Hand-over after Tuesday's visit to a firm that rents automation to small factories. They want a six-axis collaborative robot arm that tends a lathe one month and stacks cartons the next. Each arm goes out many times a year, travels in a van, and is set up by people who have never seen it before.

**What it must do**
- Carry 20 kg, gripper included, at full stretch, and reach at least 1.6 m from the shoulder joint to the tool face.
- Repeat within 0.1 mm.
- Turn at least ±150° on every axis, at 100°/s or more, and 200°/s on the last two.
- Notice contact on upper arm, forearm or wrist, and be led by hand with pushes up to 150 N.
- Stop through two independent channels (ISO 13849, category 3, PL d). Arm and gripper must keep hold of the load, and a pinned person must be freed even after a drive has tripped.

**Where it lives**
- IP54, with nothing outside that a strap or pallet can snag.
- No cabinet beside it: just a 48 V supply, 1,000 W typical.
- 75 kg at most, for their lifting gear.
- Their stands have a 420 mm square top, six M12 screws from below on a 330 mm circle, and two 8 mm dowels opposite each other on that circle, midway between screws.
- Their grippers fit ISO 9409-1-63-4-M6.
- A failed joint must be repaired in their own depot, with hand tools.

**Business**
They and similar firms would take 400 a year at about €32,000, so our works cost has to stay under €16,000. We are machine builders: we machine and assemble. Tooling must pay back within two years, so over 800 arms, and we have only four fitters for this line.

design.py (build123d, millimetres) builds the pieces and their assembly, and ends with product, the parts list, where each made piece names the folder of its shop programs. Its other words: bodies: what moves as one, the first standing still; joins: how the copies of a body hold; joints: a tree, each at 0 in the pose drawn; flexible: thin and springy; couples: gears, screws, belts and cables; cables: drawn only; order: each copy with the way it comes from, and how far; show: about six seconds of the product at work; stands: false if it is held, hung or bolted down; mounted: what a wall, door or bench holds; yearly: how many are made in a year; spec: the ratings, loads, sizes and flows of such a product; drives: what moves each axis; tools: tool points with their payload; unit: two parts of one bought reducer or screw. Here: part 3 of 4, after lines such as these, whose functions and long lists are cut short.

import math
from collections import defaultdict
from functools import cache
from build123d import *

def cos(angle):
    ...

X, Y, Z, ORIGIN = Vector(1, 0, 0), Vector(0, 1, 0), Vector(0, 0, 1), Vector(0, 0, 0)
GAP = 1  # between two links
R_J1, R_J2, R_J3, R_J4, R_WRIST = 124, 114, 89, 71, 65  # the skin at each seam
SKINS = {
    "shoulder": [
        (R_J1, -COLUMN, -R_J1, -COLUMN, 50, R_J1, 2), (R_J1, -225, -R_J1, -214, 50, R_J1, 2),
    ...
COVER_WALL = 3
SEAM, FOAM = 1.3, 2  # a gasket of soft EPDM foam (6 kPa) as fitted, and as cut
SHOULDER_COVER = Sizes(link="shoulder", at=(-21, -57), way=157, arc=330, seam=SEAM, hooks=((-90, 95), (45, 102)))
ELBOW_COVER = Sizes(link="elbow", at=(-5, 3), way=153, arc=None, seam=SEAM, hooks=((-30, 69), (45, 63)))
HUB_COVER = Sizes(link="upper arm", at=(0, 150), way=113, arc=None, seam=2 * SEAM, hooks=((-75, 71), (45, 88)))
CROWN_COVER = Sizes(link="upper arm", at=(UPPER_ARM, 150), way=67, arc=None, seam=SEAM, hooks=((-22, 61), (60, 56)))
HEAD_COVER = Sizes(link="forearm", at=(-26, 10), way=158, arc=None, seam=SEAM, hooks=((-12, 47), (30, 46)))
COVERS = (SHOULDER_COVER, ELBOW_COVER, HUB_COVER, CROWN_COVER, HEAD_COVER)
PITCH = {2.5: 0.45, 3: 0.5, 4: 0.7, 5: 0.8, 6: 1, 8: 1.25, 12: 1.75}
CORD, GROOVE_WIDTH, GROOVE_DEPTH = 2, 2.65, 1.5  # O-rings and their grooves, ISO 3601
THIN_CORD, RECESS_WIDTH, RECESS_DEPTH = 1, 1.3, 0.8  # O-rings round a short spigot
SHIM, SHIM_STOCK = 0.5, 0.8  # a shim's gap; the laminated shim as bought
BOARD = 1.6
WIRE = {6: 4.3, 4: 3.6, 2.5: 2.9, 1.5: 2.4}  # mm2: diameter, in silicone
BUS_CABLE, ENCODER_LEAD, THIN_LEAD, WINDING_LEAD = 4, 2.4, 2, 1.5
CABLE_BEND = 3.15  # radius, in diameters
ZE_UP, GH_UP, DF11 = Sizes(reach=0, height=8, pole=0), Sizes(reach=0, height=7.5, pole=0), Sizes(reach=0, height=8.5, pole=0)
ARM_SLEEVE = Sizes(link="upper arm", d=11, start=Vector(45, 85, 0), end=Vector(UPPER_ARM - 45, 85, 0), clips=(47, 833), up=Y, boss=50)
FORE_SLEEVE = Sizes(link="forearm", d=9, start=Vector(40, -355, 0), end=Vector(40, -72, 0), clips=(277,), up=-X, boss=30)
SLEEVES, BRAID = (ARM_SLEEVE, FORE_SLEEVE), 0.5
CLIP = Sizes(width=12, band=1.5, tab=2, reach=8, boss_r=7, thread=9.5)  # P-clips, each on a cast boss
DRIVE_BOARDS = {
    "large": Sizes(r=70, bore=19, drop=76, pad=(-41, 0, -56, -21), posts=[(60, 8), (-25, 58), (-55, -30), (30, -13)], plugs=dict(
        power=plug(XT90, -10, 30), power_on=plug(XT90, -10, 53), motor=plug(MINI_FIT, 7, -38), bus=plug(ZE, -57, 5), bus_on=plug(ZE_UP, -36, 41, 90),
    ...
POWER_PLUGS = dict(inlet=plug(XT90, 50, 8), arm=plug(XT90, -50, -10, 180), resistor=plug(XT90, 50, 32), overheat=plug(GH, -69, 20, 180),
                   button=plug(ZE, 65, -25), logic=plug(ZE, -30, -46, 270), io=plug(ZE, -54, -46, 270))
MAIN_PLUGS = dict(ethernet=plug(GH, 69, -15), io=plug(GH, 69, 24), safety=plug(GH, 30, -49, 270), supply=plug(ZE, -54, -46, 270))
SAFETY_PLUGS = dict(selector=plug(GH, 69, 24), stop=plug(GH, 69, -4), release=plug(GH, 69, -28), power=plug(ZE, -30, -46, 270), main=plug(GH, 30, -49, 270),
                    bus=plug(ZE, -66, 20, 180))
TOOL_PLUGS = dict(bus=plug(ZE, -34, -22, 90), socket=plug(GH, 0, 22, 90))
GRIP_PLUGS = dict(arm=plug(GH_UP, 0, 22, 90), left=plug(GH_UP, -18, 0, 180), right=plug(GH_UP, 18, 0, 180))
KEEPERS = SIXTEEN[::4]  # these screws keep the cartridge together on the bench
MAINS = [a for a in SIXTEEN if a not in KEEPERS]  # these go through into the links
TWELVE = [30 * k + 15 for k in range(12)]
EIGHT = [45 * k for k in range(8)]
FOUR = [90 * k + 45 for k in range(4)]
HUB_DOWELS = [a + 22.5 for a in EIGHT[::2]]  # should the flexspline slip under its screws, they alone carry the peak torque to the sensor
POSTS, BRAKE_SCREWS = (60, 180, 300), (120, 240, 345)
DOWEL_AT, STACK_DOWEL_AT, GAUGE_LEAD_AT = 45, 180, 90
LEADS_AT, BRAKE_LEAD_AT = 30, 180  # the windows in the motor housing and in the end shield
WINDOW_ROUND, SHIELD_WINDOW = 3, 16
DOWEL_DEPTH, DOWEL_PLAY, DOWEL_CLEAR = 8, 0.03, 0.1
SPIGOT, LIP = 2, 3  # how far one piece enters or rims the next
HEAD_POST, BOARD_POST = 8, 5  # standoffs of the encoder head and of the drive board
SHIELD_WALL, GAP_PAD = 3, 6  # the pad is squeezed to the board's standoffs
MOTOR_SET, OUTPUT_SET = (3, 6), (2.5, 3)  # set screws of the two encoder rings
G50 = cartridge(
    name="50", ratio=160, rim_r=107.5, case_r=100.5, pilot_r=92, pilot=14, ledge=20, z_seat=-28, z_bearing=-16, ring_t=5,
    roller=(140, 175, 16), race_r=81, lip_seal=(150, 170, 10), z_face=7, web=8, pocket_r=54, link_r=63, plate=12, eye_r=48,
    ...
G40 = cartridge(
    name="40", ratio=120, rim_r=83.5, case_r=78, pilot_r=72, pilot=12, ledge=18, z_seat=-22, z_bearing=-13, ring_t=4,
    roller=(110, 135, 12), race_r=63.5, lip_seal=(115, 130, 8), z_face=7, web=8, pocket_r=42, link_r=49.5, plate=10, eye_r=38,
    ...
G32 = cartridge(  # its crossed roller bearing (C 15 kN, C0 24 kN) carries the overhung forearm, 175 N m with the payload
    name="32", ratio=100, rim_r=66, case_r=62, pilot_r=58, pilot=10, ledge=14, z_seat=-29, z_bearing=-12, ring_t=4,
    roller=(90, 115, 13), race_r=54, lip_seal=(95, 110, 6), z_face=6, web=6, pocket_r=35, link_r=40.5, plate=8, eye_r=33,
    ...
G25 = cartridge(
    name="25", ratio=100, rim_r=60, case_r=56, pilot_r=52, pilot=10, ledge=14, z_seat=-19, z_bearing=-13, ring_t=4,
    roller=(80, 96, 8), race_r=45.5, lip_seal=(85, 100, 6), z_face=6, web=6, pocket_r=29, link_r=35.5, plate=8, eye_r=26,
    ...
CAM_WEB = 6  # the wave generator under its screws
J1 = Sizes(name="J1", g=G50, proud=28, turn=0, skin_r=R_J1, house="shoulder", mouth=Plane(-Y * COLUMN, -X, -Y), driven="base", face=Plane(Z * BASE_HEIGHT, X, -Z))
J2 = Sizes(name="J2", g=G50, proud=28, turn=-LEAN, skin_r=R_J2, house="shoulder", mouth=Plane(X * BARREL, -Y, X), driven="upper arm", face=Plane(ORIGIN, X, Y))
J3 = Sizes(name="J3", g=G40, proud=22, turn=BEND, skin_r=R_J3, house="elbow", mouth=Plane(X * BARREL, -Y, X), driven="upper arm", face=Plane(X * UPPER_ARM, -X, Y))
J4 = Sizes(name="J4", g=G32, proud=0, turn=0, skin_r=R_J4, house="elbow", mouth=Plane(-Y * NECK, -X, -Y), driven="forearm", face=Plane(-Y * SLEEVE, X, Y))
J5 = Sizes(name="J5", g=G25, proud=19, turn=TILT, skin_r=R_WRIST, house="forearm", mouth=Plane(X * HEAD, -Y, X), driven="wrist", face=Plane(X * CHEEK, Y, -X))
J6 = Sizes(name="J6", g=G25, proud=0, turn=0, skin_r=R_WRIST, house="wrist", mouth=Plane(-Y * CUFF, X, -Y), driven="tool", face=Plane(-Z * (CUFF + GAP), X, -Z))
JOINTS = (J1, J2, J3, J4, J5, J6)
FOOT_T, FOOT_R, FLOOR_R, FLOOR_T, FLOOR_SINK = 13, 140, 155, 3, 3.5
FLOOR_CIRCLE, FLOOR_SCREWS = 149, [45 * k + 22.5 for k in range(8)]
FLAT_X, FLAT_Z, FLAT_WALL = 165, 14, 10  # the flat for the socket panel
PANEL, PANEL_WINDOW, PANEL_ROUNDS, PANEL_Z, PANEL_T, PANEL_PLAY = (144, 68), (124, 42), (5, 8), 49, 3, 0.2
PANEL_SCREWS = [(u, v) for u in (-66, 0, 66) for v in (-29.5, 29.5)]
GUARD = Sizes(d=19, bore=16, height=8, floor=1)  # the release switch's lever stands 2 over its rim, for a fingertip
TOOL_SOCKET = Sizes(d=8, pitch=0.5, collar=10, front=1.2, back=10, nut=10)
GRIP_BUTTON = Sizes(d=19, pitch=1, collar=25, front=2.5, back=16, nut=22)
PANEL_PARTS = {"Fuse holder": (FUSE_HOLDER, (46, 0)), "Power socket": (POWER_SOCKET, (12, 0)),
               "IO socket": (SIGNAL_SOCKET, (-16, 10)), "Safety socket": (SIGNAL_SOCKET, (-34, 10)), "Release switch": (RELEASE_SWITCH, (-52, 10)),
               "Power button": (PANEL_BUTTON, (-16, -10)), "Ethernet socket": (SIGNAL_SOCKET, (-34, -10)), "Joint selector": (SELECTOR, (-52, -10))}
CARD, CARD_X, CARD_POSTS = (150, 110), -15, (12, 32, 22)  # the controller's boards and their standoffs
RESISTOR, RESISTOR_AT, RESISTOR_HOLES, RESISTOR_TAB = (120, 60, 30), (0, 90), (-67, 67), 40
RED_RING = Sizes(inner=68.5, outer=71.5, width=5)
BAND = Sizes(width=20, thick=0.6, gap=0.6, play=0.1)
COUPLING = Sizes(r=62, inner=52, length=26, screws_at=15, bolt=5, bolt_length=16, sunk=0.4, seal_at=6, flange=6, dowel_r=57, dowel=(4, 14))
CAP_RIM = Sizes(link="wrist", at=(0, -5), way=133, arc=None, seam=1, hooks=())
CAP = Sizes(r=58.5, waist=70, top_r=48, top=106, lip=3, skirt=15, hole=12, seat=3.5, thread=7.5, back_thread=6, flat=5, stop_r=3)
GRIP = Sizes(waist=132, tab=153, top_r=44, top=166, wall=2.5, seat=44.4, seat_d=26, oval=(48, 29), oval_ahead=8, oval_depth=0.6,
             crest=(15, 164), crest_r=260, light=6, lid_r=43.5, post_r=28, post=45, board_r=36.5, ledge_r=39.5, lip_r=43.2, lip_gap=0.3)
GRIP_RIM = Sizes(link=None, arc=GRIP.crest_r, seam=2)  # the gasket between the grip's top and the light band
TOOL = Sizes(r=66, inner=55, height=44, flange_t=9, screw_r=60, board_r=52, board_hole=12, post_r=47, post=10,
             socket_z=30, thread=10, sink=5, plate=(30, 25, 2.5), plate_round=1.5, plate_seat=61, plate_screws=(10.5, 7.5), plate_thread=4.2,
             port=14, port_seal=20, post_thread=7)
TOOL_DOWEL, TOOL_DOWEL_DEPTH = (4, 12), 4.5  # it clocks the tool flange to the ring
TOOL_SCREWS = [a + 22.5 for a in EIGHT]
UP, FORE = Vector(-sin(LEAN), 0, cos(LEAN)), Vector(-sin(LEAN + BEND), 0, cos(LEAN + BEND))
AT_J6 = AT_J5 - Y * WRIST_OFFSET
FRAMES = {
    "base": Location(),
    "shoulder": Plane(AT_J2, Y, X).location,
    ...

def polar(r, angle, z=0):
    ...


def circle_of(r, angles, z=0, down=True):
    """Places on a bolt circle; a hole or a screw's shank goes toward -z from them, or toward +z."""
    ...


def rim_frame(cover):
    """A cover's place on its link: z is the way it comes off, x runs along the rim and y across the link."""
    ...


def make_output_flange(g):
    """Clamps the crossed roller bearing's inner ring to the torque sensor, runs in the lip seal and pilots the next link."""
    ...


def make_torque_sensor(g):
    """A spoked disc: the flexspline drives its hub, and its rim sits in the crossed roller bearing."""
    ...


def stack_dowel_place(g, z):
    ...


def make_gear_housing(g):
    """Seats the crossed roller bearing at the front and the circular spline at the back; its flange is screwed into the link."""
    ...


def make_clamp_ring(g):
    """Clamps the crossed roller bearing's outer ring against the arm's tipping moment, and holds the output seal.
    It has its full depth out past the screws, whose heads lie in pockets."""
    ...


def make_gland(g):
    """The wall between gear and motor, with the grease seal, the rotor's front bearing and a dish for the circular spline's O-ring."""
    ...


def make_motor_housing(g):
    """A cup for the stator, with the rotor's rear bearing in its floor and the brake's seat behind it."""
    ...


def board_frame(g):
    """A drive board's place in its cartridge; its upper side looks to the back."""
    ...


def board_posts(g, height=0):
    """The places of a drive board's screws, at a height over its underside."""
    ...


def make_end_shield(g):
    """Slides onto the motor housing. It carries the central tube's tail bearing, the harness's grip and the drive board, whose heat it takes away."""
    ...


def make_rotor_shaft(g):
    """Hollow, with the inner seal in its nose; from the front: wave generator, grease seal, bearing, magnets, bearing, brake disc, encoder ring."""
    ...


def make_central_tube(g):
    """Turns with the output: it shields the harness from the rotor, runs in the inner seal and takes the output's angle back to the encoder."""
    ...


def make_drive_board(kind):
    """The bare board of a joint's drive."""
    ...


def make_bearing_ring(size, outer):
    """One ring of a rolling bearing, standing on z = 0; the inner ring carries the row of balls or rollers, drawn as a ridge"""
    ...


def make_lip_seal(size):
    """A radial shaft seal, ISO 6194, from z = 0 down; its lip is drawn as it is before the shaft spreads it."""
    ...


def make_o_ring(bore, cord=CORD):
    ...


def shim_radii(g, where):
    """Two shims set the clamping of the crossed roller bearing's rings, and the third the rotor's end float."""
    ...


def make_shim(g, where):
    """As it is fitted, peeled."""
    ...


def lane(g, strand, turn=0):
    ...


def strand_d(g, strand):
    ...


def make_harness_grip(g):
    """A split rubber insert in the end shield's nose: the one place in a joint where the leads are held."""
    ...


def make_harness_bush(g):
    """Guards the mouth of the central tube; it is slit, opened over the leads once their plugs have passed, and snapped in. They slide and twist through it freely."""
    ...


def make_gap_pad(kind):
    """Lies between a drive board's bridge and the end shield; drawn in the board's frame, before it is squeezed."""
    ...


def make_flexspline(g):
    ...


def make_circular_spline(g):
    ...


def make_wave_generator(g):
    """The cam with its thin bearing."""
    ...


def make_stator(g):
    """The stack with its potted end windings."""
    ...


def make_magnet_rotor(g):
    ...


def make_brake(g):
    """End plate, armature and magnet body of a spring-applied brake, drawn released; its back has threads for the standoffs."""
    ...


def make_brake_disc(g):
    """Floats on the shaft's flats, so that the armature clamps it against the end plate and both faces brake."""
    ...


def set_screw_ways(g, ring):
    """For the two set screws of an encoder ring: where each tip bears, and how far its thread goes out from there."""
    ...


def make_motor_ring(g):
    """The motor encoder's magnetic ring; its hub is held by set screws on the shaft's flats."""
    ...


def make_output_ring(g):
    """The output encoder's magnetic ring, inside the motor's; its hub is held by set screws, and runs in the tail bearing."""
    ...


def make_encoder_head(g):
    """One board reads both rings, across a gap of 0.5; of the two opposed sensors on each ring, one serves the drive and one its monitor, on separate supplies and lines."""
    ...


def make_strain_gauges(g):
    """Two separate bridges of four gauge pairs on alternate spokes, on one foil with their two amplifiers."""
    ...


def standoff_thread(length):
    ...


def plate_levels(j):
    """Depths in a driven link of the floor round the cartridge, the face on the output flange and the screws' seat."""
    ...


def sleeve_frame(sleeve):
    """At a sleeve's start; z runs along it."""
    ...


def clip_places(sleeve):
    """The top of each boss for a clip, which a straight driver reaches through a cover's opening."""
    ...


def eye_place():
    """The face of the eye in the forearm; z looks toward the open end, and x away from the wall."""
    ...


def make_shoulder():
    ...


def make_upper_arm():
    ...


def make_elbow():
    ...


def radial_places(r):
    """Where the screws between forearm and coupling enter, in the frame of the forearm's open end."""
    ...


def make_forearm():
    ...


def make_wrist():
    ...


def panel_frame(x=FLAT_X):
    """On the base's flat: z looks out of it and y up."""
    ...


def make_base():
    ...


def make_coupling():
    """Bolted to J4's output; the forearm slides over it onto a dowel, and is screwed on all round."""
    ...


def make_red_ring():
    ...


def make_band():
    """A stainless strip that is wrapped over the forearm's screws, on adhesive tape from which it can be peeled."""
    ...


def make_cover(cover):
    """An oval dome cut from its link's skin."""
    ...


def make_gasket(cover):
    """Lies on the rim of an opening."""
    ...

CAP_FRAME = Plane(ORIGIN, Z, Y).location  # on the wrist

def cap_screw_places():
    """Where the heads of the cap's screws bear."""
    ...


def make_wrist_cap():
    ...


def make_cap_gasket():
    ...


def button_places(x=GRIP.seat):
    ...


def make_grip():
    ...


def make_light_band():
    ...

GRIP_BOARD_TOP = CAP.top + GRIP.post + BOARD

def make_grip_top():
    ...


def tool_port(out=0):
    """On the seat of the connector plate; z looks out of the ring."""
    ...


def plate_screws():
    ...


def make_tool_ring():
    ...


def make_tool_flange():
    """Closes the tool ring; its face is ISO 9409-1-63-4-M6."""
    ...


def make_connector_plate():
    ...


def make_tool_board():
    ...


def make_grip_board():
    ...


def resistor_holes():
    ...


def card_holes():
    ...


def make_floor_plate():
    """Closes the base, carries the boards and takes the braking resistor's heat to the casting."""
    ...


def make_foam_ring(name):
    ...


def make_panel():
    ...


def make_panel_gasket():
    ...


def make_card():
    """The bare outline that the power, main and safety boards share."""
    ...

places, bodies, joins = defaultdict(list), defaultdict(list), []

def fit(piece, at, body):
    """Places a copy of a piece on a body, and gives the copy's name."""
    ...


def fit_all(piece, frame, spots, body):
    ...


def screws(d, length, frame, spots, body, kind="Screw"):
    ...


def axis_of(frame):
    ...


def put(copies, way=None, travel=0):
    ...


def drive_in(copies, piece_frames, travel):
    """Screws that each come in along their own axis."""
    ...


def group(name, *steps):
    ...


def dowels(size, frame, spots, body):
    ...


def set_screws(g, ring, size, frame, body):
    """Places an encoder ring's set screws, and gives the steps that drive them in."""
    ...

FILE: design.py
def build_cartridge(j):
    """Places one joint's parts, and notes the steps that build its cartridge and mount it."""
    g, n, house, driven, rotor = j.g, j.g.name, j.house, j.driven, f"{j.name} rotor"
    j.fixed = fixed = FRAMES[house] * j.mouth.location * Pos(0, 0, j.proud)
    j.out = out = FRAMES[driven] * j.face.location * Pos(0, 0, j.proud - GAP)
    front, back, length = axis_of(fixed), -axis_of(fixed), 30 - g.z_board
    level = lambda z: Pos(0, 0, z)

    # What turns with the output
    flange, tube, sensor, gauges, j.cup, out_ring, tube_bush = (fit(f"{piece} {n}", out, driven) for piece in (
        "Output flange", "Central tube", "Torque sensor", "Strain gauges", "Flexspline", "Output encoder ring", "Harness bush"))
    roller, tail = ([fit(f"{which} bearing inner {n}", out * level(z), driven), fit(f"{which} bearing outer {n}", fixed * level(z), house)]
                    for which, z in (("Roller", g.z_race), ("Tail", g.z_tube)))
    out_seal = fit(f"Flange O-ring {n}", out * level(g.z_face - 2.5), driven)
    out_dowel = fit(f"Dowel {g.dowel}x14", out * Pos(polar(g.link_r, DOWEL_AT, g.z_face - DOWEL_DEPTH)), driven)
    hub_dowels = dowels(g.hub_dowel, out, circle_of(g.dowel_circle, HUB_DOWELS, g.z_boss - g.boss_t), driven)
    bush = fit("Lead bush", out * Pos(polar(g.boss_circle + 2, GAUGE_LEAD_AT, g.z_face)), driven)
    inner_shim = fit(f"Inner shim {n}", out * level(g.z_bearing), driven)
    flange_screws = screws(g.link_bolt, g.flange_length, out, circle_of(g.link_r, KEEPERS, g.z_face - g.flange_sink), driven)
    cup_screws = screws(g.boss_bolt, g.boss_length, out, circle_of(g.boss_circle, EIGHT, g.z_boss - g.boss_t, down=False), driven)
    j.link_screws = screws(g.link_bolt, g.link_length, out, circle_of(g.link_r, MAINS, g.z_face + g.plate), driven)

    # What turns with the motor
    shaft, j.magnets, j.cam, disc, motor_ring = (fit(f"{piece} {n}", fixed, rotor) for piece in (
        "Rotor shaft", "Motor rotor", "Wave generator", "Brake disc", "Motor encoder ring"))
    inner_seal = fit(f"Inner seal {n}", fixed * level(g.z_seal) * Rot(180, 0, 0), rotor)
    cam_screws = screws(g.cam_bolt, g.cam_length, fixed, circle_of(g.cam_circle, FOUR, g.z_shaft + CAM_WEB), rotor)
    balls = [[fit(f"{which} bearing {ring} {n}", fixed * level(z), body) for ring, body in (("inner", rotor), ("outer", house))]
             for which, z in (("Front", g.z_hub), ("Rear", g.z_rear))]

    # What stands still in the housing
    case, ring, spline, gland, can, j.stator, brake, head, shield, grip = (fit(f"{piece} {n}", fixed, house) for piece in (
        "Gear housing", "Clamp ring", "Circular spline", "Gland", "Motor housing", "Motor stator", "Brake", "Encoder head", "End shield", "Harness grip"))
    lip_seal = fit(f"Output seal {n}", fixed * level(-GAP), house)
    grease_seal = fit(f"Grease seal {n}", fixed * level(g.z_front + 0.5) * Rot(180, 0, 0), house)
    case_seal, ring_seal = fit(f"Housing O-ring {n}", fixed * level(g.z_seat - 6), house), fit(f"Clamp O-ring {n}", fixed * level(g.z_ring - RECESS_DEPTH / 2), house)
    spline_seals = fit_all(f"Spline O-ring {n}", fixed, [level(g.z_spline + RECESS_DEPTH / 2), level(g.z_gland - RECESS_DEPTH / 2)], house)
    outer_shim, rotor_shim = (fit(f"{where} shim {n}", fixed * level(z - SHIM), house) for where, z in (("Outer", g.z_race), ("Rotor", g.z_rear)))
    case_dowel = fit(f"Dowel {g.dowel}x14", fixed * Pos(polar(g.case_r, DOWEL_AT, g.z_seat - DOWEL_DEPTH)), house)
    stack_dowel, = dowels(g.stack_dowel, fixed, stack_dowel_place(g, g.z_motor - g.flange_t), house)
    ring_screws = screws(g.bolt, g.keeper_length, fixed, circle_of(g.case_r, KEEPERS, g.z_ring + g.ring_t), house)
    case_screws = screws(g.bolt, g.case_length, fixed, circle_of(g.case_r, MAINS, g.z_ring + g.ring_t), house)
    motor_screws = screws(g.bolt, g.spline_length, fixed, circle_of(g.spline_circle, TWELVE, g.z_motor - g.flange_t, down=False), house)
    brake_screws = screws(g.brake_bolt, g.brake_length, fixed, circle_of(g.brake_circle, BRAKE_SCREWS, g.z_tail, down=False), house)
    head_posts = fit_all(f"Standoff M3x{HEAD_POST}", fixed, circle_of(g.post_circle, POSTS, g.z_tail, down=False), house)
    shield_screws = screws(3, g.shield_length, fixed, circle_of(g.post_circle, POSTS, g.z_shield, down=False), house)
    posts = fit_all(f"Standoff M3x{BOARD_POST}", fixed, board_posts(g, -BOARD_POST), house)
    pad, board = (fit(f"{piece} {g.board}", fixed * board_frame(g), house) for piece in ("Gap pad", "Drive board"))
    board_screws = screws(3, 5, fixed, board_posts(g, BOARD), house)

    joins.extend([a, b, "press"] for a, b in (
        (out_dowel, flange), *((dowel, sensor) for dowel in hub_dowels), (stack_dowel, case), (case_dowel, f"{house.capitalize()}-1"),
        (roller[0], sensor), (balls[0][0], shaft), (balls[1][0], shaft), (tail[0], out_ring), (lip_seal, ring), (grease_seal, gland), (inner_seal, shaft),
        (bush, flange), (grip, shield)))
    joins.append([tube_bush, tube, "snap"])
    joins.extend([a, b, "glue"] for a, b in ((gauges, sensor), (tube, flange), (j.magnets, shaft), (j.stator, can), (pad, shield)))  # the pad is self-adhesive

    # J3's leads come from J2 and are threaded in the arm; every other joint's are threaded on the bench.
    j.dress = [put(grip, back, 20), put(tube_bush, front, 20)]
    j.build = [
        group(f"{j.name} sensor", put(sensor), put(hub_dowels, back, 30), put(gauges, front, 20), put(roller, front, 30)),
        group(f"{j.name} output", put(flange), put(tube, back, 40), put([out_dowel, bush], front, 20), put(inner_shim, back, length),
              put(f"@{j.name} sensor", back, length), put(flange_screws, front, 40), put(j.cup, back, length), put(cup_screws, back, length)),
        group(f"{j.name} ring", put(ring), put(lip_seal, front, 20)),
        group(f"{j.name} shaft", put(shaft), put(inner_seal, front, 20), put(j.magnets, back, 100), put(balls[0], front, 40), put(balls[1], back, 60)),
        group(f"{j.name} rotor", put(gland), put(grease_seal, back, 30), put(f"@{j.name} shaft", back, 40), put(spline_seals[1], front, 20),
              put(j.cam, front, 20), put(cam_screws, front, 40)),
        group(f"{j.name} motor", put(can), put(rotor_shim, front, 70), put(j.stator, front, 70)),
        group(f"{j.name} shield", put(shield), put(posts, back, 20), put(pad, back, 20)),
        group(j.name, put(case), put(stack_dowel, back, 30), put(outer_shim, front, 40), put(f"@{j.name} output", front, length), put(ring_seal, front, 40),
              put(f"@{j.name} ring", front, 40), put(ring_screws, front, 40), put(spline_seals[0], back, length),
              put(spline, back, length), put(f"@{j.name} rotor", back, length), put(f"@{j.name} motor", back, 130), put(motor_screws, back, length),
              put([brake, disc], back, 70), put(brake_screws, back, 70),
              put(motor_ring, back, 50), *set_screws(g, "Motor", MOTOR_SET, fixed, rotor), put(out_ring, back, 40), *set_screws(g, "Output", OUTPUT_SET, out, driven),
              put(head_posts, back, 40), put(head, back, 30), put(tail, back, 20), put(f"@{j.name} shield", back, 60), put(shield_screws, back, 30),
              put(board, back, 20), put(board_screws, back, 20), *([] if j is J3 else j.dress), put(case_seal, back, length), put(out_seal, front, 20))]
    j.mount = [put(case_dowel, front, 50), put(f"@{j.name}", front, length), put(case_screws, front, 60)]


base = fit("Base", FRAMES["base"], "base")
shoulder, upper_arm, elbow, forearm, wrist = (fit(link.capitalize(), FRAMES[link], link) for link in SKINS)
for joint in JOINTS:
    build_cartridge(joint)

# Covers
closing = []
for name, oval in zip(("Shoulder", "Elbow", "Hub", "Crown", "Head"), COVERS):
    seat = FRAMES[oval.link] * rim_frame(oval)
    gasket, dome = fit("Red trim" if oval is HUB_COVER else f"{name} gasket", seat, oval.link), fit(f"{name} cover", seat, oval.link)
    joins += [[dome, f"{oval.link.capitalize()}-1", "snap"], [gasket, f"{oval.link.capitalize()}-1", "glue"]]  # the gaskets are self-adhesive
    closing += [put(gasket, axis_of(seat), 130), put(dome, axis_of(seat), 130)]

# The forearm's seam
SLEEVE_END = FRAMES["forearm"] * J4.face.location
coupling, red_ring = fit("Forearm coupling", SLEEVE_END, "forearm"), fit("Red ring", SLEEVE_END, "forearm")
band = fit("Bright band", SLEEVE_END * Pos(0, 0, RED_RING.width) * Rot(0, 0, 180), "forearm")
radial = [SLEEVE_END * at for at in radial_places(R_J4 - BAND.thick - COUPLING.sunk)]
radial_screws = screws(COUPLING.bolt, COUPLING.bolt_length, Location(), radial, "forearm", "Countersunk screw")
coupling_seal = fit("Coupling O-ring", SLEEVE_END * Pos(0, 0, COUPLING.seal_at), "forearm")
coupling_dowel, = dowels(COUPLING.dowel, SLEEVE_END, [Pos(COUPLING.dowel_r, 0, COUPLING.length - DOWEL_DEPTH)], "forearm")
joins += [[red_ring, forearm, "glue"], [band, forearm, "glue"], [coupling_dowel, coupling, "press"]]

# The sleeves of the long runs
for run in SLEEVES:
    link_frame, title = FRAMES[run.link], run.link.capitalize()
    clips = fit_all(f"{title} clip", link_frame, clip_places(run), run.link)
    braid = fit(f"{title} sleeve", link_frame * sleeve_frame(run), run.link)
    clip_screws = screws(4, 10, link_frame, [at * Pos(0, 0, CLIP.tab) for at in clip_places(run)], run.link)
    way_out = axis_of(link_frame * clip_places(run)[0])
    joins += [[clip, braid, "clamp"] for clip in clips]
    run.steps = [put(clips, way_out, 160), {"put": [braid], "in_place": "threaded"}, put(clip_screws, way_out, 160)]
eye_bush = fit("Harness bush 40", FRAMES["forearm"] * eye_place() * Pos(0, 0, -G40.z_face), "forearm")
joins += [[eye_bush, forearm, "snap"]]  # its barbs spring out behind the eye

# Wrist cap and grip
TOP = FRAMES["wrist"] * CAP_FRAME
SLANT = FRAMES["wrist"] * rim_frame(CAP_RIM)
cap, grip, light_band, grip_top = (fit(piece, TOP, "wrist") for piece in ("Wrist cap", "Grip", "Light band", "Grip top"))
cap_gasket = fit("Cap gasket", SLANT, "wrist")
cap_spots = [TOP * at for at in cap_screw_places()]
cap_screws = screws(3, 10, Location(), cap_spots[:3], "wrist") + screws(3, 14, Location(), cap_spots[3:], "wrist")
grip_board = fit("Grip board", TOP * Pos(0, 0, GRIP_BOARD_TOP - BOARD), "wrist")
inserts = fit_all("Insert M3", TOP, circle_of(GRIP.post_r, FOUR, GRIP_BOARD_TOP, down=False), "wrist")
grip_standoffs = fit_all(f"Standoff M3x{GRIP.post}", TOP, circle_of(GRIP.post_r, FOUR, GRIP_BOARD_TOP - BOARD, down=False), "wrist")
grip_screws = screws(3, 8, TOP, circle_of(GRIP.post_r, FOUR, CAP.top - COVER_WALL, down=False), "wrist")
buttons = fit_all("Grip button", TOP, button_places(), "wrist")
button_nuts = fit_all("Grip button nut", TOP, button_places(GRIP.seat - COVER_WALL), "wrist")
grip_gasket = fit("Grip gasket", TOP * Plane((0, *GRIP.crest), Y, -Z).location, "wrist")
joins += [[insert, grip_top, "press"] for insert in inserts]  # melted in
joins += [[grip, cap, "glue"], [light_band, grip, "glue"], [grip_gasket, light_band, "glue"]]

# Tool ring
RING = FRAMES["tool"] * J6.face.location
TOOL_BOARD_Z = plate_levels(J6)[2] + TOOL.post
PORT = RING * tool_port(TOOL.plate[2])
tool_ring, tool_flange = fit("Tool ring", RING, "tool"), fit("Tool flange", RING * Pos(0, 0, TOOL.height), "tool")
tool_screws = screws(4, 12, RING, circle_of(TOOL.screw_r, TOOL_SCREWS, TOOL.height + TOOL.flange_t - TOOL.sink), "tool")
tool_posts = fit_all(f"Standoff M3x{TOOL.post}", RING, circle_of(TOOL.post_r, POSTS, TOOL_BOARD_Z - TOOL.post), "tool")
tool_board = fit("Tool board", RING * Pos(0, 0, TOOL_BOARD_Z), "tool")
tool_board_screws = screws(3, 6, RING, circle_of(TOOL.post_r, POSTS, TOOL_BOARD_Z + BOARD), "tool")
connector_plate, tool_nut = fit("Connector plate", RING * tool_port(), "tool"), fit("Tool socket nut", RING * tool_port(), "tool")
tool_socket = fit("Tool socket", PORT, "tool")
tool_seal = fit("Tool O-ring", RING * Pos(0, 0, TOOL.height - RECESS_DEPTH / 2), "tool")
port_gasket = fit("Port gasket", RING * tool_port(-(SEAM + FOAM) / 2), "tool")
port_screws = screws(2.5, 6, PORT, [Pos(u, v) for u, v in plate_screws()], "tool", "Button screw")
tool_dowel, = dowels(TOOL_DOWEL, RING, [Pos(TOOL.screw_r, 0, TOOL.height - DOWEL_DEPTH)], "tool")
joins += [[tool_dowel, tool_ring, "press"]]

# The controller
FLOOR_Z = FLOOR_SINK - FLOOR_T
CARD_Z = [FLOOR_Z + FLOOR_T + sum(CARD_POSTS[:k + 1]) + k * BOARD for k in range(3)]
PANEL_FACE = panel_frame(FLAT_X + PANEL_T)
on_posts = lambda z: [Pos(x, y, z) for x, y in card_holes()]
floor_plate = fit("Floor plate", Pos(0, 0, FLOOR_Z), "base")
floor_gasket = fit("Floor gasket", Pos(0, 0, FLOOR_SINK + (SEAM - FOAM) / 2), "base")
floor_screws = screws(4, 8, Location(), circle_of(FLOOR_CIRCLE, FLOOR_SCREWS, FLOOR_Z, down=False), "base", "Countersunk screw")
spacer_screws = screws(3, 8, Location(), [at * Rot(180, 0, 0) for at in on_posts(FLOOR_Z)], "base", "Countersunk screw")
card_posts = [fit_all("Spacer M3", Location(), on_posts(FLOOR_Z + FLOOR_T), "base")]
card_posts += [fit_all(f"Standoff M3x{CARD_POSTS[k]}", Location(), on_posts(CARD_Z[k - 1] + BOARD), "base") for k in (1, 2)]
cards = [fit(f"{name} board", Pos(CARD_X, 0, z), "base") for name, z in zip(("Power", "Main", "Safety"), CARD_Z)]
card_screws = screws(3, 6, Location(), on_posts(CARD_Z[2] + BOARD), "base")
resistor = fit("Braking resistor", Pos(*RESISTOR_AT, FLOOR_Z + FLOOR_T), "base")
resistor_screws = screws(4, 10, Location(), [Pos(x, y, FLOOR_Z) * Rot(180, 0, 0) for x, y in resistor_holes()], "base", "Countersunk screw")
resistor_nuts = fit_all("Nut M4", Location(), [Pos(x, y, FLOOR_Z + FLOOR_T + 3) for x, y in resistor_holes()], "base")
panel, panel_gasket = fit("Socket panel", panel_frame(), "base"), fit("Panel gasket", panel_frame(FLAT_X - (SEAM + FOAM) / 2), "base")
panel_screws = screws(4, 8, PANEL_FACE, [Pos(u, v) for u, v in PANEL_SCREWS], "base", "Button screw")
button_guard = fit("Button guard", PANEL_FACE * Pos(*PANEL_PARTS["Release switch"][1]), "base")
on_panel = lambda name: PANEL_FACE * Pos(*PANEL_PARTS[name][1], GUARD.floor * (name == "Release switch"))
panel_parts = [fit(name, on_panel(name), "base") for name in PANEL_PARTS]
panel_nuts = [fit(f"Panel nut M{part.d}x{part.pitch}", PANEL_FACE * Pos(u, v, -PANEL_T), "base") for part, (u, v) in PANEL_PARTS.values()]

order = [
    *(step for joint in JOINTS for step in joint.build),
    group("shoulder", put(shoulder), *J1.mount, *J2.mount),
    group("foot", put(base), put("@shoulder", Z, 60), put(J1.link_screws, -Z, 180)),
    group("controller", put(floor_plate), put(spacer_screws, -Z, 20), put(card_posts[0], Z, 20), put(resistor, Z, 20),
          put(resistor_screws, -Z, 20), put(resistor_nuts, Z, 30),
          put(cards[0], Z, 20), put(card_posts[1], Z, 30), put(cards[1], Z, 20), put(card_posts[2], Z, 30), put(cards[2], Z, 20), put(card_screws, Z, 20)),
    group("panel", put(panel), put(button_guard, X, 20), put(panel_parts, X, 60), *(put(nut, -X, 60) for nut in panel_nuts)),
    # The leads of panel and arm hang out of the open foot on their service loops, and are plugged in before the controller is lifted in.
    group("pedestal", put("@foot"), put(panel_gasket, X, 30), put("@panel", X, 70), put(panel_screws, X, 30),
          put(floor_gasket, -Z, 20), put("@controller", -Z, 110), put(floor_screws, -Z, 20)),
    group("elbow", put(elbow), *J3.mount, *J4.mount, put(coupling, FORE, 20), put(J4.link_screws, FORE, 70), put(coupling_dowel, FORE, 20), put(coupling_seal, FORE, 40)),
    group("forearm", put(forearm), put(red_ring, -FORE, 20), put(eye_bush, -FORE, 100), *J5.mount),
    group("port", put(connector_plate), put(tool_socket, -Y, 20), put(tool_nut, Y, 20)),
    group("grip top", put(grip_top), put(inserts, -Z, 30), put(grip_board, -Z, 30), put(grip_standoffs, -Z, 30)),
    group("grip", put(grip), put(buttons[0], -X, 30), {"put": [button_nuts[0]], "path": [[22, 0, 0], [0, 0, 70]]},
          put(buttons[1], X, 30), {"put": [button_nuts[1]], "path": [[-22, 0, 0], [0, 0, 70]]}),
    group("cap", put(cap), put("@grip", Z, 20), put(light_band, Z, 30), put(grip_gasket, Z, 30), put("@grip top", Z, 80), put(grip_screws, -Z, 200)),
    put("@pedestal"),
    put(upper_arm, Y, 60), put(J2.link_screws, Y, 260),
    put("@elbow", -Y, 50), put(J3.link_screws, Y, 260), *ARM_SLEEVE.steps, *J3.dress,
    # The free plugs of J4's run are passed through the bushed eye, one by one, and drawn out at the head as the forearm goes on.
    put("@forearm", FORE, 50), *drive_in(radial_screws, radial, 25), {"put": [band], "in_place": "wound"}, *FORE_SLEEVE.steps,
    put(wrist, -Y, 50), put(J5.link_screws, -Y, 180), *J6.mount,
    put(tool_ring, -Z, 30), put(J6.link_screws, -Z, 80), put(tool_posts, -Z, 50), put(tool_board, -Z, 40), put(tool_board_screws, -Z, 40),
    put(port_gasket, -Y, 20), put("@port", -Y, 30), put(port_screws, -Y, 20), put(tool_seal, -Z, 20), put(tool_dowel, -Z, 20),
    put(tool_flange, -Z, 20), put(tool_screws, -Z, 30),
    put(cap_gasket, Z, 160), put("@cap", Z, 160), *drive_in(cap_screws, cap_spots, 30),
    *closing,
]


# ================================================================ the harness
def spot(body, frame, *point):
    return body, (frame * Pos(*point)).position


def bend(d):
    return CABLE_BEND * d


def cable(d, colour, *corners):
    """A cable through corners (body, point), each rounded to a little over three diameters."""
    through, last = [], len(corners) - 1
    note = lambda body, p, way: through.append([body, [round(v, 2) for v in p], [round(v, 4) for v in way]])
    ways = [(b[1] - a[1]).normalized() for a, b in zip(corners, corners[1:])]
    for k, (body, p) in enumerate(corners):
        before, after = ways[max(k - 1, 0)], ways[min(k, last - 1)]
        turn = math.radians(before.get_angle(after))
        if turn < 0.01:
            note(body, p, after)
            continue
        r = bend(d)
        note(body, p - before * r * math.tan(turn / 2), before)
        note(body, p + (after - before).normalized() * r * (1 / math.cos(turn / 2) - 1), (before + after).normalized())
        note(body, p + after * r * math.tan(turn / 2), after)
    return {"d": d, "finish": f"{colour} plastic", "through": through}


POLES = ((1, "red"), (-1, "black"))
STRANDS = (*(("power", pole, colour) for pole, colour in POLES), ("bus", 0, "green"))


def on_link(link, *points):
    return [spot(link, FRAMES[link], *p) for p in points]


def seen_from(link, corner):
    return (FRAMES[link].inverse() * Pos(corner[1])).position


def out_of(p, d, pole=0, more=0):
    """From a plug's pads to the first corner of its lead; z is the height over the board."""
    pads = Vector(*p.at) + polar(pole * p.kind.pole, p.way + 90)
    if not p.kind.reach:
        return [pads, pads + Z * (p.kind.height + bend(d) + more)]
    return [pads + Z * p.kind.height, pads + polar(p.kind.reach + bend(d) + more, p.way, p.kind.height)]


def over_board(body, frame, points):
    return [spot(body, frame, p.X, p.Y, p.Z + BOARD) for p in points]


def over_drive(j, points):
    return over_board(j.house, j.fixed * board_frame(j.g), points)


def drive_plug(j, name):
    return DRIVE_BOARDS[j.g.board].plugs[name]


def from_plug(j, name, d, pole=0, more=0):
    return over_drive(j, out_of(drive_plug(j, name), d, pole, more))


def past_rim(j, name, d, pole=0):
    """From a plug that faces a drive board's rim to the corner where its lead turns round that rim."""
    p = drive_plug(j, name)
    pads = out_of(p, d, pole)[0]
    return over_drive(j, [pads, Vector(cos(p.way) * math.sqrt(DRIVE_BOARDS[j.g.board].drop ** 2 - pads.Y ** 2), pads.Y, pads.Z)])


def through_tube(j, name, pole, ahead):
    """From a plug on the drive board through the grip and the tube, to a point ahead of the output. The leads lie untwisted at mid-range."""
    g, p = j.g, drive_plug(j, name)
    strand = {"bus": 0, "gauge": "gauge"}.get(name, 1 if pole * p.kind.pole > 0 else -1)
    d, rear, front = strand_d(g, strand), lane(g, strand), lane(g, strand, j.turn)
    top = bend(d) + 0.5
    if name == "power":  # the two poles turn back side by side
        way = out_of(p, d, pole, (d + 1) * (strand > 0))
        way.append(Vector(way[1].X, p.at[1] - abs(p.kind.pole) - 2 * top - 2 - (d + 1) * (strand > 0), top))
    elif p.kind.reach:
        way = out_of(p, d, more=-bend(d) / 2)
        way.append(Vector(*p.at, top) + polar(p.kind.reach + 1.5 * bend(d), p.way))
    else:
        way = out_of(p, d)
    way.append(Vector(rear.X, -rear.Y, way[-1].Z))
    return over_drive(j, way) + [spot(body, j.fixed, at.X, at.Y, z) for body, at, z in ((j.house, rear, g.z_floor), (j.driven, front, 0), (j.driven, front, ahead))]


def joint_leads(j):
    """The leads of motor, thermistor, brake and encoder leave by their windows and go round the board's rim; the gauges' lead comes through the tube."""
    g = j.g

    def lead(name, d, colour, r, angle, beside, z, pole=0):
        corners = [polar(math.sqrt(radius ** 2 - beside ** 2), angle, z) + polar(beside, angle + 90) for radius in (r, DRIVE_BOARDS[g.board].drop)]
        return cable(d, colour, *(spot(j.house, j.fixed, *p) for p in corners), *past_rim(j, name, d, pole)[::-1])

    coil, end_winding = g.stator_r - 2, g.z_stack - g.stack - g.winding / 2
    hole, over = (j.fixed.inverse() * j.out * Pos(polar(g.boss_circle + 2, GAUGE_LEAD_AT))).position, g.z_face + 8
    return [*(lead("motor", g.phases, "orange", coil, LEADS_AT, -phase * (g.phases + 1.5), end_winding, phase) for phase in (1, 0, -1)),
            lead("winding", WINDING_LEAD, "white", coil, LEADS_AT, 2.5 - g.window / 2, end_winding),
            lead("brake", THIN_LEAD, "blue", g.brake_r, BRAKE_LEAD_AT, SHIELD_WINDOW / 4, g.z_tail + 4),
            lead("encoder", ENCODER_LEAD, "grey", g.post_circle + 4, BRAKE_LEAD_AT, -SHIELD_WINDOW / 4, g.z_reader + 1.5),
            cable(THIN_LEAD, "white", *(spot(j.driven, j.fixed, hole.X, hole.Y, z) for z in (g.z_sensor + 1.2, over)), *through_tube(j, "gauge", 0, over)[::-1])]


def card_plug(level, p, d, pole=0, more=0):
    """Out of a plug on one of the controller's boards."""
    return over_board("base", Pos(CARD_X, 0, CARD_Z[level]), out_of(p, d, pole, more))


def in_sleeve(sleeve, pole, d, before, after):
    """A strand's way through a sleeve, from a little before it to a little after it."""
    beside, length = polar(sleeve.d / 2 - BRAID - d / 2 - 0.1, 180 + 120 * pole), (sleeve.end - sleeve.start).length
    return [spot(sleeve.link, FRAMES[sleeve.link] * sleeve_frame(sleeve), beside.X, beside.Y, z) for z in (-before, length + after)]


def arm_harness(name, pole, colour):
    """One strand, plugged in and out of each drive board. A run twists between its joint's grip and the next clip, loop or coil; the long runs lie still between their clips."""
    on, thick, thin = name + "_on", strand_d(G50, pole), strand_d(G25, pole)

    # The base: a service loop from the controller to J1
    way_in = through_tube(J1, name, pole, 39)[::-1]
    high = way_in[0][1].Z
    start = card_plug(0, POWER_PLUGS["arm"], thick, pole, 7 + 3 * pole) if pole else card_plug(2, SAFETY_PLUGS["bus"], thick)
    loop = [(-105 - 3 * pole, -95 - 3 * pole, 60), (4 * pole, -100 - 3 * pole, high)] if pole else [(-90, 90, 80), (0, 90, high)]
    runs = [cable(thick, colour, *start, *on_link("base", *loop), *way_in)]

    # The shoulder, the upper arm and the elbow
    a, b = (from_plug(j, on, thick, pole)[:1 if pole else 2] for j in (J1, J2))
    p, q = seen_from("shoulder", a[-1]), seen_from("shoulder", b[-1])
    runs.append(cable(thick, colour, *a, *on_link("shoulder", (q.X, p.Y, p.Z)), *b[::-1]))
    inside = in_sleeve(ARM_SLEEVE, pole, thick, 5, 5)
    a, b = (through_tube(j, name, pole, seen_from("upper arm", inside[0]).Y + GAP - j.proud) for j in (J2, J3))
    runs.append(cable(thick, colour, *a, *inside, *b[::-1]))
    feed = WIRE[4] if pole else BUS_CABLE
    runs.append(cable(feed, colour, *from_plug(J3, on, feed, pole, 6 * abs(pole)), *from_plug(J4, on, feed, pole, 4 * abs(pole))[::-1]))

    # The forearm
    b = from_plug(J5, on, thin, pole)
    q, inside = seen_from("forearm", b[-1]), in_sleeve(FORE_SLEEVE, pole, thin, 10, bend(BUS_CABLE))
    a = through_tube(J4, name, pole, 20)
    runs.append(cable(thin, colour, *a, *inside, *on_link("forearm", (q.X, -56 if pole else -63, q.Z)), *b[::-1]))
    if pole:  # a branch from J4's second XT30 is spliced in just before the strand turns down into the tube
        (body, turn), (_, down) = a[2:4]
        splice, rise = down + (turn - down).normalized() * bend(thin), from_plug(J4, "power_twin", thin, pole, (thin + 1) * (pole > 0))
        runs.append(cable(thin, colour, *rise, (body, splice + FORE * (rise[1][1] - splice).dot(FORE)), (body, splice)))

    # The wrist: a coil round J6's motor
    z = G25.z_stack - 12 + {0: 0, 1: 8, -1: 13}[pole]
    b = past_rim(J6, on, thin, pole) if pole else from_plug(J6, on, thin)
    if not pole:
        b += over_drive(J6, [polar(DRIVE_BOARDS["small"].drop, 60, ZE_UP.height + bend(thin))])
    riser = (J6.fixed.inverse() * Pos(b[-1][1])).position
    coil = [spot("wrist", J6.fixed, *p) for p in (*(polar(51, angle, z) for angle in range(55, 280, 53)), (riser.X, riser.Y, z))]
    runs.append(cable(thin, colour, *through_tube(J5, name, pole, 29 + 2 * pole), *coil, *b[::-1]))

    # The tool ring: a coil over its board, for the bus alone
    if not pole:
        z = TOOL.height - SPIGOT - thin
        coil = [spot("tool", RING, *polar(48, angle, z)) for angle in range(-30, 180, 60)]
        end = over_board("tool", RING * Pos(0, 0, TOOL_BOARD_Z), out_of(TOOL_PLUGS["bus"], thin, more=-6))
        runs.append(cable(thin, colour, *through_tube(J6, name, pole, z + GAP), *coil, *end[::-1]))
    return runs


def behind_panel(name, rise=0):
    return (on_panel(name) * Pos(0, rise, -PANEL_PARTS[name][0].back)).position


def panel_lead(start, d, colour, level, p, far, back, pole=0):
    """From the panel to the controller, by a service loop that goes out to the point far, and comes back at x = back."""
    pads = card_plug(level, p, d, pole)[0]
    corners = [(min(far[0], start.X - bend(d) - 4), start.Y, start.Z), far, (back, far[1], pads[1].Z), (back, pads[1].Y, pads[1].Z)]
    return cable(d, colour, *on_link("base", start, *corners), pads)

def panel_leads():
    socket, fuse, inlet = behind_panel("Power socket", 5), behind_panel("Fuse holder", 5), POWER_PLUGS["inlet"]
    turn = fuse.X - bend(WIRE[6]) - 1
    return [cable(WIRE[6], "red", *on_link("base", socket, (turn, socket.Y, socket.Z), (turn, fuse.Y, fuse.Z), fuse)),
            panel_lead(behind_panel("Fuse holder", -5), WIRE[6], "red", 0, inlet, (132, -70, 30), 91, 1),
            panel_lead(behind_panel("Power socket", -5), WIRE[6], "black", 0, inlet, (128, -63, 16), 97, -1),
            panel_lead(behind_panel("IO socket"), 4, "grey", 1, MAIN_PLUGS["io"], (126, -76, 54), 91),
            panel_lead(behind_panel("Safety socket"), 4, "yellow", 2, SAFETY_PLUGS["stop"], (132, -82, 60), 84),
            panel_lead(behind_panel("Release switch"), 3, "white", 2, SAFETY_PLUGS["release"], (137, -88, 60), 78),
            panel_lead(behind_panel("Joint selector"), 3, "violet", 2, SAFETY_PLUGS["selector"], (131, -94, 50), 91),
            panel_lead(behind_panel("Ethernet socket"), 4, "green", 1, MAIN_PLUGS["ethernet"], (137, -84, 44), 80),
            panel_lead(behind_panel("Power button"), 2.5, "white", 0, POWER_PLUGS["button"], (122, -90, 34), 74)]


def resistor_leads():
    """The resistor's two leads, and those of its thermal switch."""
    (x, y), half, z = RESISTOR_AT, RESISTOR[0] / 2, FLOOR_Z + FLOOR_T + 18
    leads = []
    for pole in (1, -1):
        end = card_plug(0, POWER_PLUGS["resistor"], WIRE[6], pole, 3 + 3 * pole)
        leads.append(cable(WIRE[6], "white", *on_link("base", (x + half, y + 6 * pole, z), (end[1][1].X, y + 6 * pole, z)), *end[::-1]))
    end = card_plug(0, POWER_PLUGS["overheat"], THIN_LEAD)
    return leads + [cable(THIN_LEAD, "blue", *on_link("base", (x - half, y - 12, z), (end[1][1].X, y - 12, z)), *end[::-1])]


def grip_leads():
    """Each has a service loop of about 100, so that it is plugged in with the cap or the grip's top held well clear."""
    under, at = GRIP_BOARD_TOP - BOARD, lambda *p: spot("wrist", TOP, *p)
    leads, y = [], GRIP_PLUGS["arm"].at[1]
    for pole, colour in POLES:
        start, x = over_drive(J6, [p + X * 2 * pole for p in out_of(drive_plug(J6, "grip"), 2.5, more=11)]), 2 * pole
        z = start[1][1].Z - AT_J6.Z
        loop = [at(-14, 3 * pole - 34, z), at(28 - 2 * pole, 2 * pole - 24, z), at(28 - 2 * pole, -2 * pole, z), at(x, -2 * pole, z)]
        leads.append(cable(2.5, colour, *start, *loop, at(x, -2 * pole, GRIP.waist - 18), at(x, y, GRIP.waist + 2), at(x, y, under)))
    for name in ("left", "right"):
        x = GRIP_PLUGS[name].at[0]
        loop = [at(x / 2, -4, GRIP.waist), at(x / 2, -31, GRIP.waist), at(x / 2, -31, CAP.top + 6), at(x, 0, CAP.top + 6)]
        leads.append(cable(THIN_LEAD, "white", at(math.copysign(GRIP.seat - GRIP_BUTTON.back, x), -4, GRIP.waist), *loop, at(x, 0, under)))
    return leads


def harness():
    socket_y, tool_end = TOOL.plate_seat + TOOL.plate[2] - TOOL_SOCKET.back, out_of(TOOL_PLUGS["socket"], 3, more=-5)
    between = (((0, POWER_PLUGS["logic"]), (2, SAFETY_PLUGS["power"]), 4), ((1, MAIN_PLUGS["safety"]), (2, SAFETY_PLUGS["main"]), 3),
               ((0, POWER_PLUGS["io"]), (1, MAIN_PLUGS["supply"]), 3))
    return [
        *(run for strand in STRANDS for run in arm_harness(*strand)),
        *(lead for joint in JOINTS for lead in joint_leads(joint)),
        *panel_leads(), *resistor_leads(), *grip_leads(),
        *(cable(d, "grey", *card_plug(*lower, d), *card_plug(*upper, d)[::-1]) for lower, upper, d in between),
        cable(3, "grey", *(spot("tool", RING, 0, y, TOOL.socket_z) for y in (socket_y, socket_y - 6)), *over_board("tool", RING * Pos(0, 0, TOOL_BOARD_Z), tool_end)[::-1]),
    ]


# ================================================================ what each piece is
SILVER, GREY, DARK = "#c4c5c8 paint", "#aeafb6 plastic", "#4b4c4f plastic"


def made(name, material, finish):
    return name, {"folder": name.lower().replace(" ", "_"), "material": material, "finish": finish}


def bought(name, what, grams, finish="steel", material="steel", threads=None):
    return name, {"bought": what, "grams": grams, "finish": finish, "material": material, **({"threads": threads} if threads else {})}


def thread(male, d, pitch, start, end):
    return {"male": male, "d": d, "pitch": pitch, "from": list(start), "to": list(end)}


def cartridge_pieces(g):
    n, w, by = g.name, g.grams, lambda size: "x".join(map(str, size))
    gear = f"strain wave reducer set, cup type, size {n}, {g.ratio}:1"
    watts = round(g.motor_nm * g.rpm * math.pi / 30, -1)
    motor = f"frameless servo motor {2 * g.stator_r:.0f}x{g.stack} with thermistor, 48 V {watts:.0f} W, {g.motor_nm} Nm at {g.rpm} rpm and {g.amps} A, {g.peak_nm} Nm peak"
    brake, encoder = f"spring-applied brake 48 V 8 W, {g.brake_nm} Nm, hub bore {2 * g.tail_r:.0f} with two flats", f"dual absolute encoder with two separate channels, size {n}, 3.3 V"
    set_threads = lambda ring, d: [thread(False, d, PITCH[d], at.position, (at * Pos(0, 0, length)).position) for tips, length in [set_screw_ways(g, ring)] for at in tips]
    yield made(f"Output flange {n}", "aluminium 6061-T6", "#6e6f71 anodised aluminium")
    yield from (made(f"{piece} {n}", "aluminium 6061-T6", "aluminium") for piece in ("Gear housing", "Clamp ring", "Gland", "Motor housing", "End shield"))
    yield made(f"Torque sensor {n}", "stainless steel 420", "stainless steel")
    yield made(f"Rotor shaft {n}", "alloy steel 42CrMo4", "blackened steel")
    yield made(f"Central tube {n}", "stainless steel 304", "chrome")
    yield from (bought(f"{piece} {n}", gear, w[key]) for piece, key in (("Wave generator", "cam"), ("Flexspline", "cup"), ("Circular spline", "spline")))
    for piece, what, key in (("Roller", "crossed roller bearing", "roller"), ("Front", "sealed ball bearing", "front_ball"),
                             ("Rear", "sealed ball bearing", "rear_ball"), ("Tail", "sealed ball bearing", "tail_ball")):
        yield from (bought(f"{piece} bearing {ring} {n}", f"{what} {by(getattr(g, key))}", w[key] / 2) for ring in ("inner", "outer"))
    yield bought(f"Motor stator {n}", motor, w["stator"], "copper")
    yield bought(f"Motor rotor {n}", motor, w["magnet"], "blackened steel")
    yield bought(f"Brake {n}", brake, w["brake"], "zinc steel",
                 threads=[thread(False, 3, 0.5, polar(g.post_circle, a, g.z_tail), polar(g.post_circle, a, g.z_tail + 7)) for a in POSTS])
    yield bought(f"Brake disc {n}", brake, w["disc"], "blackened steel")
    yield bought(f"Encoder head {n}", f"read head of a {encoder}", round(g.post_circle / 2), "green plastic", "FR4")
    yield bought(f"Motor encoder ring {n}", f"outer magnetic ring on a hub, for encoder size {n}", round(2.5 * g.tail_r), "blackened steel", threads=set_threads("Motor", MOTOR_SET[0]))
    yield bought(f"Output encoder ring {n}", f"inner magnetic ring on a hub, for encoder size {n}", round(1.5 * g.tail_r), "blackened steel", threads=set_threads("Output", OUTPUT_SET[0]))
    yield bought(f"Strain gauges {n}", f"two potted strain gauge bridges, each with its amplifier, 3.3 V, size {n}", round(g.boss_r / 5), "#c8781e plastic", "FR4")
    yield bought(f"Output seal {n}", f"radial shaft seal {by(g.lip_seal)} NBR", round(g.lip_seal[0] * g.lip_seal[2] / 25), "black rubber", "rubber NBR")
    for where, size in (("Grease", g.grease_seal), ("Inner", g.inner_seal)):
        yield bought(f"{where} seal {n}", f"radial shaft seal {by(size)} FKM", round(size[0] * size[2] / 30), "#6b3a26 rubber", "rubber FKM")
    for where in ("Inner", "Outer", "Rotor"):
        inner, outer = shim_radii(g, where)
        yield bought(f"{where} shim {n}", f"laminated shim {2 * inner:g}x{2 * outer:g}, {SHIM_STOCK} thick before peeling", round((outer ** 2 - inner ** 2) / 80, 1))
    yield bought(f"Harness grip {n}", f"split four-way cable insert for a bore of {2 * g.bore_r:g}", round(g.bore_r ** 2 / 40, 1), "black rubber", "rubber NBR")
    yield bought(f"Harness bush {n}", f"split snap-in cable bush for a bore of {2 * g.bore_r:g}", round(g.bore_r / 8, 1), "white plastic", "POM")
    yield f"Clamp O-ring {n}", {"bought": f"ORING {g.roller[1]}x{THIN_CORD}"}
    yield f"Spline O-ring {n}", {"bought": f"ORING {2 * g.room_r:.0f}x{THIN_CORD}"}
    yield f"Housing O-ring {n}", {"bought": f"ORING {2 * (g.pilot_r - GROOVE_DEPTH):.0f}x{CORD}"}
    yield f"Flange O-ring {n}", {"bought": f"ORING {2 * (g.out_r - GROOVE_DEPTH):.0f}x{CORD}"}


def gap_pad(kind):
    x0, x1, y0, y1 = DRIVE_BOARDS[kind].pad
    return bought(f"Gap pad {kind}", f"thermal gap pad {x1 - x0}x{y1 - y0}x{GAP_PAD}, 6 W/mK", round((x1 - x0) * (y1 - y0) * GAP_PAD / 320), "#8fa6c4 rubber", "silicone rubber")


def hardware():
    """Screws, dowels and standoffs, by their names. Cap screws are of class 12.9. Every screw goes in with threadlocker, which is no piece"""
    for name in places:
        kind, _, size = name.rpartition(" ")
        standard = {"Screw": "ISO4762", "Countersunk screw": "ISO10642", "Button screw": "ISO7380", "Set screw": "ISO4026", "Dowel": "ISO2338"}.get(kind)
        if standard:
            yield name, {"bought": f"{standard} {size}"}
        elif kind == "Standoff":
            h = int(size[3:])
            yield bought(name, f"hexagon standoff {size}, male and female", round(0.3 + 0.15 * h, 1), "brass", "brass",
                         [thread(True, 3, 0.5, ORIGIN, -Z * 6), thread(False, 3, 0.5, Z * h, Z * (h - standoff_thread(h)))])


def panel_piece(name, part, what, finish="steel"):
    return bought(name, what, round(part.d ** 2 * (part.front + part.back) / 300), finish, "brass", [thread(True, part.d, part.pitch, ORIGIN, -Z * (part.back - 1))])


def nut_piece(name, part):
    return bought(name, f"panel nut M{part.d}x{part.pitch}", round((0.87 * part.nut ** 2 - 0.79 * part.d ** 2) / 50, 1), "steel", "brass", [thread(False, part.d, part.pitch, ORIGIN, -Z * 2.5)])


def copies(piece, shape):
    return [at * shape for at in places[piece]]


if __name__ == "__main__":
    assembly = Compound(children=[
        *copies("Base", make_base()),  # Base
        *copies("Shoulder", make_shoulder()),  # Shoulder
        *copies("Upper arm", make_upper_arm()),  # Upper arm
        *copies("Elbow", make_elbow()),  # Elbow
        *copies("Forearm", make_forearm()),  # Forearm
        *copies("Wrist", make_wrist()),  # Wrist
        *copies("Shoulder cover", make_cover(SHOULDER_COVER)),  # Shoulder cover
        *copies("Elbow cover", make_cover(ELBOW_COVER)),  # Elbow cover
        *copies("Hub cover", make_cover(HUB_COVER)),  # Hub cover
        *copies("Crown cover", make_cover(CROWN_COVER)),  # Crown cover
        *copies("Head cover", make_cover(HEAD_COVER)),  # Head cover
        *copies("Shoulder gasket", make_gasket(SHOULDER_COVER)),  # Shoulder gasket
        *copies("Elbow gasket", make_gasket(ELBOW_COVER)),  # Elbow gasket
        *copies("Crown gasket", make_gasket(CROWN_COVER)),  # Crown gasket
        *copies("Head gasket", make_gasket(HEAD_COVER)),  # Head gasket
        *copies("Cap gasket", make_cap_gasket()),  # Cap gasket
        *copies("Grip gasket", make_gasket(GRIP_RIM)),  # Grip gasket
        *copies("Port gasket", make_foam_ring("Port gasket")),  # Port gasket
        *copies("Floor gasket", make_foam_ring("Floor gasket")),  # Floor gasket
        *copies("Panel gasket", make_panel_gasket()),  # Panel gasket
        *copies("Red trim", make_gasket(HUB_COVER)),  # Red trim
        *copies("Forearm coupling", make_coupling()),  # Forearm coupling
        *copies("Red ring", make_red_ring()),  # Red ring
        *copies("Bright band", make_band()),  # Bright band
        *copies("Wrist cap", make_wrist_cap()),  # Wrist cap
        *copies("Grip", make_grip()),  # Grip
        *copies("Grip top", make_grip_top()),  # Grip top
        *copies("Light band", make_light_band()),  # Light band
        *copies("Tool ring", make_tool_ring()),  # Tool ring
        *copies("Tool flange", make_tool_flange()),  # Tool flange
        *copies("Connector plate", make_connector_plate()),  # Connector plate
        *copies("Floor plate", make_floor_plate()),  # Floor plate
        *copies("Socket panel", make_panel()),  # Socket panel
        *copies("Drive board large", make_drive_board("large")),  # Drive board large
        *copies("Drive board medium", make_drive_board("medium")),  # Drive board medium
        *copies("Drive board small", make_drive_board("small")),  # Drive board small
        *copies("Power board", make_card()),  # Power board
        *copies("Main board", make_card()),  # Main board
        *copies("Safety board", make_card()),  # Safety board
        *copies("Tool board", make_tool_board()),  # Tool board
        *copies("Grip board", make_grip_board()),  # Grip board
        *copies("Gap pad large", make_gap_pad("large")),  # Gap pad large
        *copies("Gap pad medium", make_gap_pad("medium")),  # Gap pad medium
        *copies("Gap pad small", make_gap_pad("small")),  # Gap pad small
        *copies("Output flange 50", make_output_flange(G50)),  # Output flange 50
        *copies("Gear housing 50", make_gear_housing(G50)),  # Gear housing 50
        *copies("Clamp ring 50", make_clamp_ring(G50)),  # Clamp ring 50
        *copies("Gland 50", make_gland(G50)),  # Gland 50
        *copies("Motor housing 50", make_motor_housing(G50)),  # Motor housing 50
        *copies("End shield 50", make_end_shield(G50)),  # End shield 50
        *copies("Torque sensor 50", make_torque_sensor(G50)),  # Torque sensor 50
        *copies("Rotor shaft 50", make_rotor_shaft(G50)),  # Rotor shaft 50
        *copies("Central tube 50", make_central_tube(G50)),  # Central tube 50
        *copies("Wave generator 50", make_wave_generator(G50)),  # Wave generator 50
        *copies("Flexspline 50", make_flexspline(G50)),  # Flexspline 50
        *copies("Circular spline 50", make_circular_spline(G50)),  # Circular spline 50
        *copies("Roller bearing inner 50", make_bearing_ring(G50.roller, False)),  # Roller bearing inner 50
        *copies("Roller bearing outer 50", make_bearing_ring(G50.roller, True)),  # Roller bearing outer 50
        *copies("Front bearing inner 50", make_bearing_ring(G50.front_ball, False)),  # Front bearing inner 50
        *copies("Front bearing outer 50", make_bearing_ring(G50.front_ball, True)),  # Front bearing outer 50
        *copies("Rear bearing inner 50", make_bearing_ring(G50.rear_ball, False)),  # Rear bearing inner 50
        *copies("Rear bearing outer 50", make_bearing_ring(G50.rear_ball, True)),  # Rear bearing outer 50
        *copies("Tail bearing inner 50", make_bearing_ring(G50.tail_ball, False)),  # Tail bearing inner 50
        *copies("Tail bearing outer 50", make_bearing_ring(G50.tail_ball, True)),  # Tail bearing outer 50
        *copies("Motor stator 50", make_stator(G50)),  # Motor stator 50
        *copies("Motor rotor 50", make_magnet_rotor(G50)),  # Motor rotor 50
        *copies("Brake 50", make_brake(G50)),  # Brake 50
        *copies("Brake disc 50", make_brake_disc(G50)),  # Brake disc 50
        *copies("Encoder head 50", make_encoder_head(G50)),  # Encoder head 50
        *copies("Motor encoder ring 50", make_motor_ring(G50)),  # Motor encoder ring 50
        *copies("Output encoder ring 50", make_output_ring(G50)),  # Output encoder ring 50
        *copies("Strain gauges 50", make_strain_gauges(G50)),  # Strain gauges 50
        *copies("Output seal 50", make_lip_seal(G50.lip_seal)),  # Output seal 50
        *copies("Grease seal 50", make_lip_seal(G50.grease_seal)),  # Grease seal 50
        *copies("Inner seal 50", make_lip_seal(G50.inner_seal)),  # Inner seal 50
        *copies("Inner shim 50", make_shim(G50, "Inner")),  # Inner shim 50
        *copies("Outer shim 50", make_shim(G50, "Outer")),  # Outer shim 50
        *copies("Rotor shim 50", make_shim(G50, "Rotor")),  # Rotor shim 50
        *copies("Harness grip 50", make_harness_grip(G50)),  # Harness grip 50
        *copies("Harness bush 50", make_harness_bush(G50)),  # Harness bush 50
        *copies("Clamp O-ring 50", make_o_ring(G50.roller[1], THIN_CORD)),  # Clamp O-ring 50
        *copies("Spline O-ring 50", make_o_ring(2 * G50.room_r, THIN_CORD)),  # Spline O-ring 50
        *copies("Housing O-ring 50", make_o_ring(2 * (G50.pilot_r - GROOVE_DEPTH))),  # Housing O-ring 50
        *copies("Flange O-ring 50", make_o_ring(2 * (G50.out_r - GROOVE_DEPTH))),  # Flange O-ring 50
        *copies("Output flange 40", make_output_flange(G40)),  # Output flange 40
        *copies("Gear housing 40", make_gear_housing(G40)),  # Gear housing 40
        *copies("Clamp ring 40", make_clamp_ring(G40)),  # Clamp ring 40
        *copies("Gland 40", make_gland(G40)),  # Gland 40
        *copies("Motor housing 40", make_motor_housing(G40)),  # Motor housing 40
        *copies("End shield 40", make_end_shield(G40)),  # End shield 40
        *copies("Torque sensor 40", make_torque_sensor(G40)),  # Torque sensor 40
        *copies("Rotor shaft 40", make_rotor_shaft(G40)),  # Rotor shaft 40
        *copies("Central tube 40", make_central_tube(G40)),  # Central tube 40
        *copies("Wave generator 40", make_wave_generator(G40)),  # Wave generator 40
        *copies("Flexspline 40", make_flexspline(G40)),  # Flexspline 40
        *copies("Circular spline 40", make_circular_spline(G40)),  # Circular spline 40
        *copies("Roller bearing inner 40", make_bearing_ring(G40.roller, False)),  # Roller bearing inner 40
        *copies("Roller bearing outer 40", make_bearing_ring(G40.roller, True)),  # Roller bearing outer 40
        *copies("Front bearing inner 40", make_bearing_ring(G40.front_ball, False)),  # Front bearing inner 40
        *copies("Front bearing outer 40", make_bearing_ring(G40.front_ball, True)),  # Front bearing outer 40
        *copies("Rear bearing inner 40", make_bearing_ring(G40.rear_ball, False)),  # Rear bearing inner 40
        *copies("Rear bearing outer 40", make_bearing_ring(G40.rear_ball, True)),  # Rear bearing outer 40
        *copies("Tail bearing inner 40", make_bearing_ring(G40.tail_ball, False)),  # Tail bearing inner 40
        *copies("Tail bearing outer 40", make_bearing_ring(G40.tail_ball, True)),  # Tail bearing outer 40
        *copies("Motor stator 40", make_stator(G40)),  # Motor stator 40
        *copies("Motor rotor 40", make_magnet_rotor(G40)),  # Motor rotor 40
        *copies("Brake 40", make_brake(G40)),  # Brake 40
        *copies("Brake disc 40", make_brake_disc(G40)),  # Brake disc 40
        *copies("Encoder head 40", make_encoder_head(G40)),  # Encoder head 40
        *copies("Motor encoder ring 40", make_motor_ring(G40)),  # Motor encoder ring 40
        *copies("Output encoder ring 40", make_output_ring(G40)),  # Output encoder ring 40
        *copies("Strain gauges 40", make_strain_gauges(G40)),  # Strain gauges 40
        *copies("Output seal 40", make_lip_seal(G40.lip_seal)),  # Output seal 40
        *copies("Grease seal 40", make_lip_seal(G40.grease_seal)),  # Grease seal 40
        *copies("Inner seal 40", make_lip_seal(G40.inner_seal)),  # Inner seal 40
        *copies("Inner shim 40", make_shim(G40, "Inner")),  # Inner shim 40
        *copies("Outer shim 40", make_shim(G40, "Outer")),  # Outer shim 40
        *copies("Rotor shim 40", make_shim(G40, "Rotor")),  # Rotor shim 40
        *copies("Harness grip 40", make_harness_grip(G40)),  # Harness grip 40
        *copies("Harness bush 40", make_harness_bush(G40)),  # Harness bush 40
        *copies("Clamp O-ring 40", make_o_ring(G40.roller[1], THIN_CORD)),  # Clamp O-ring 40
        *copies("Spline O-ring 40", make_o_ring(2 * G40.room_r, THIN_CORD)),  # Spline O-ring 40
        *copies("Housing O-ring 40", make_o_ring(2 * (G40.pilot_r - GROOVE_DEPTH))),  # Housing O-ring 40
        *copies("Flange O-ring 40", make_o_ring(2 * (G40.out_r - GROOVE_DEPTH))),  # Flange O-ring 40
        *copies("Output flange 32", make_output_flange(G32)),  # Output flange 32
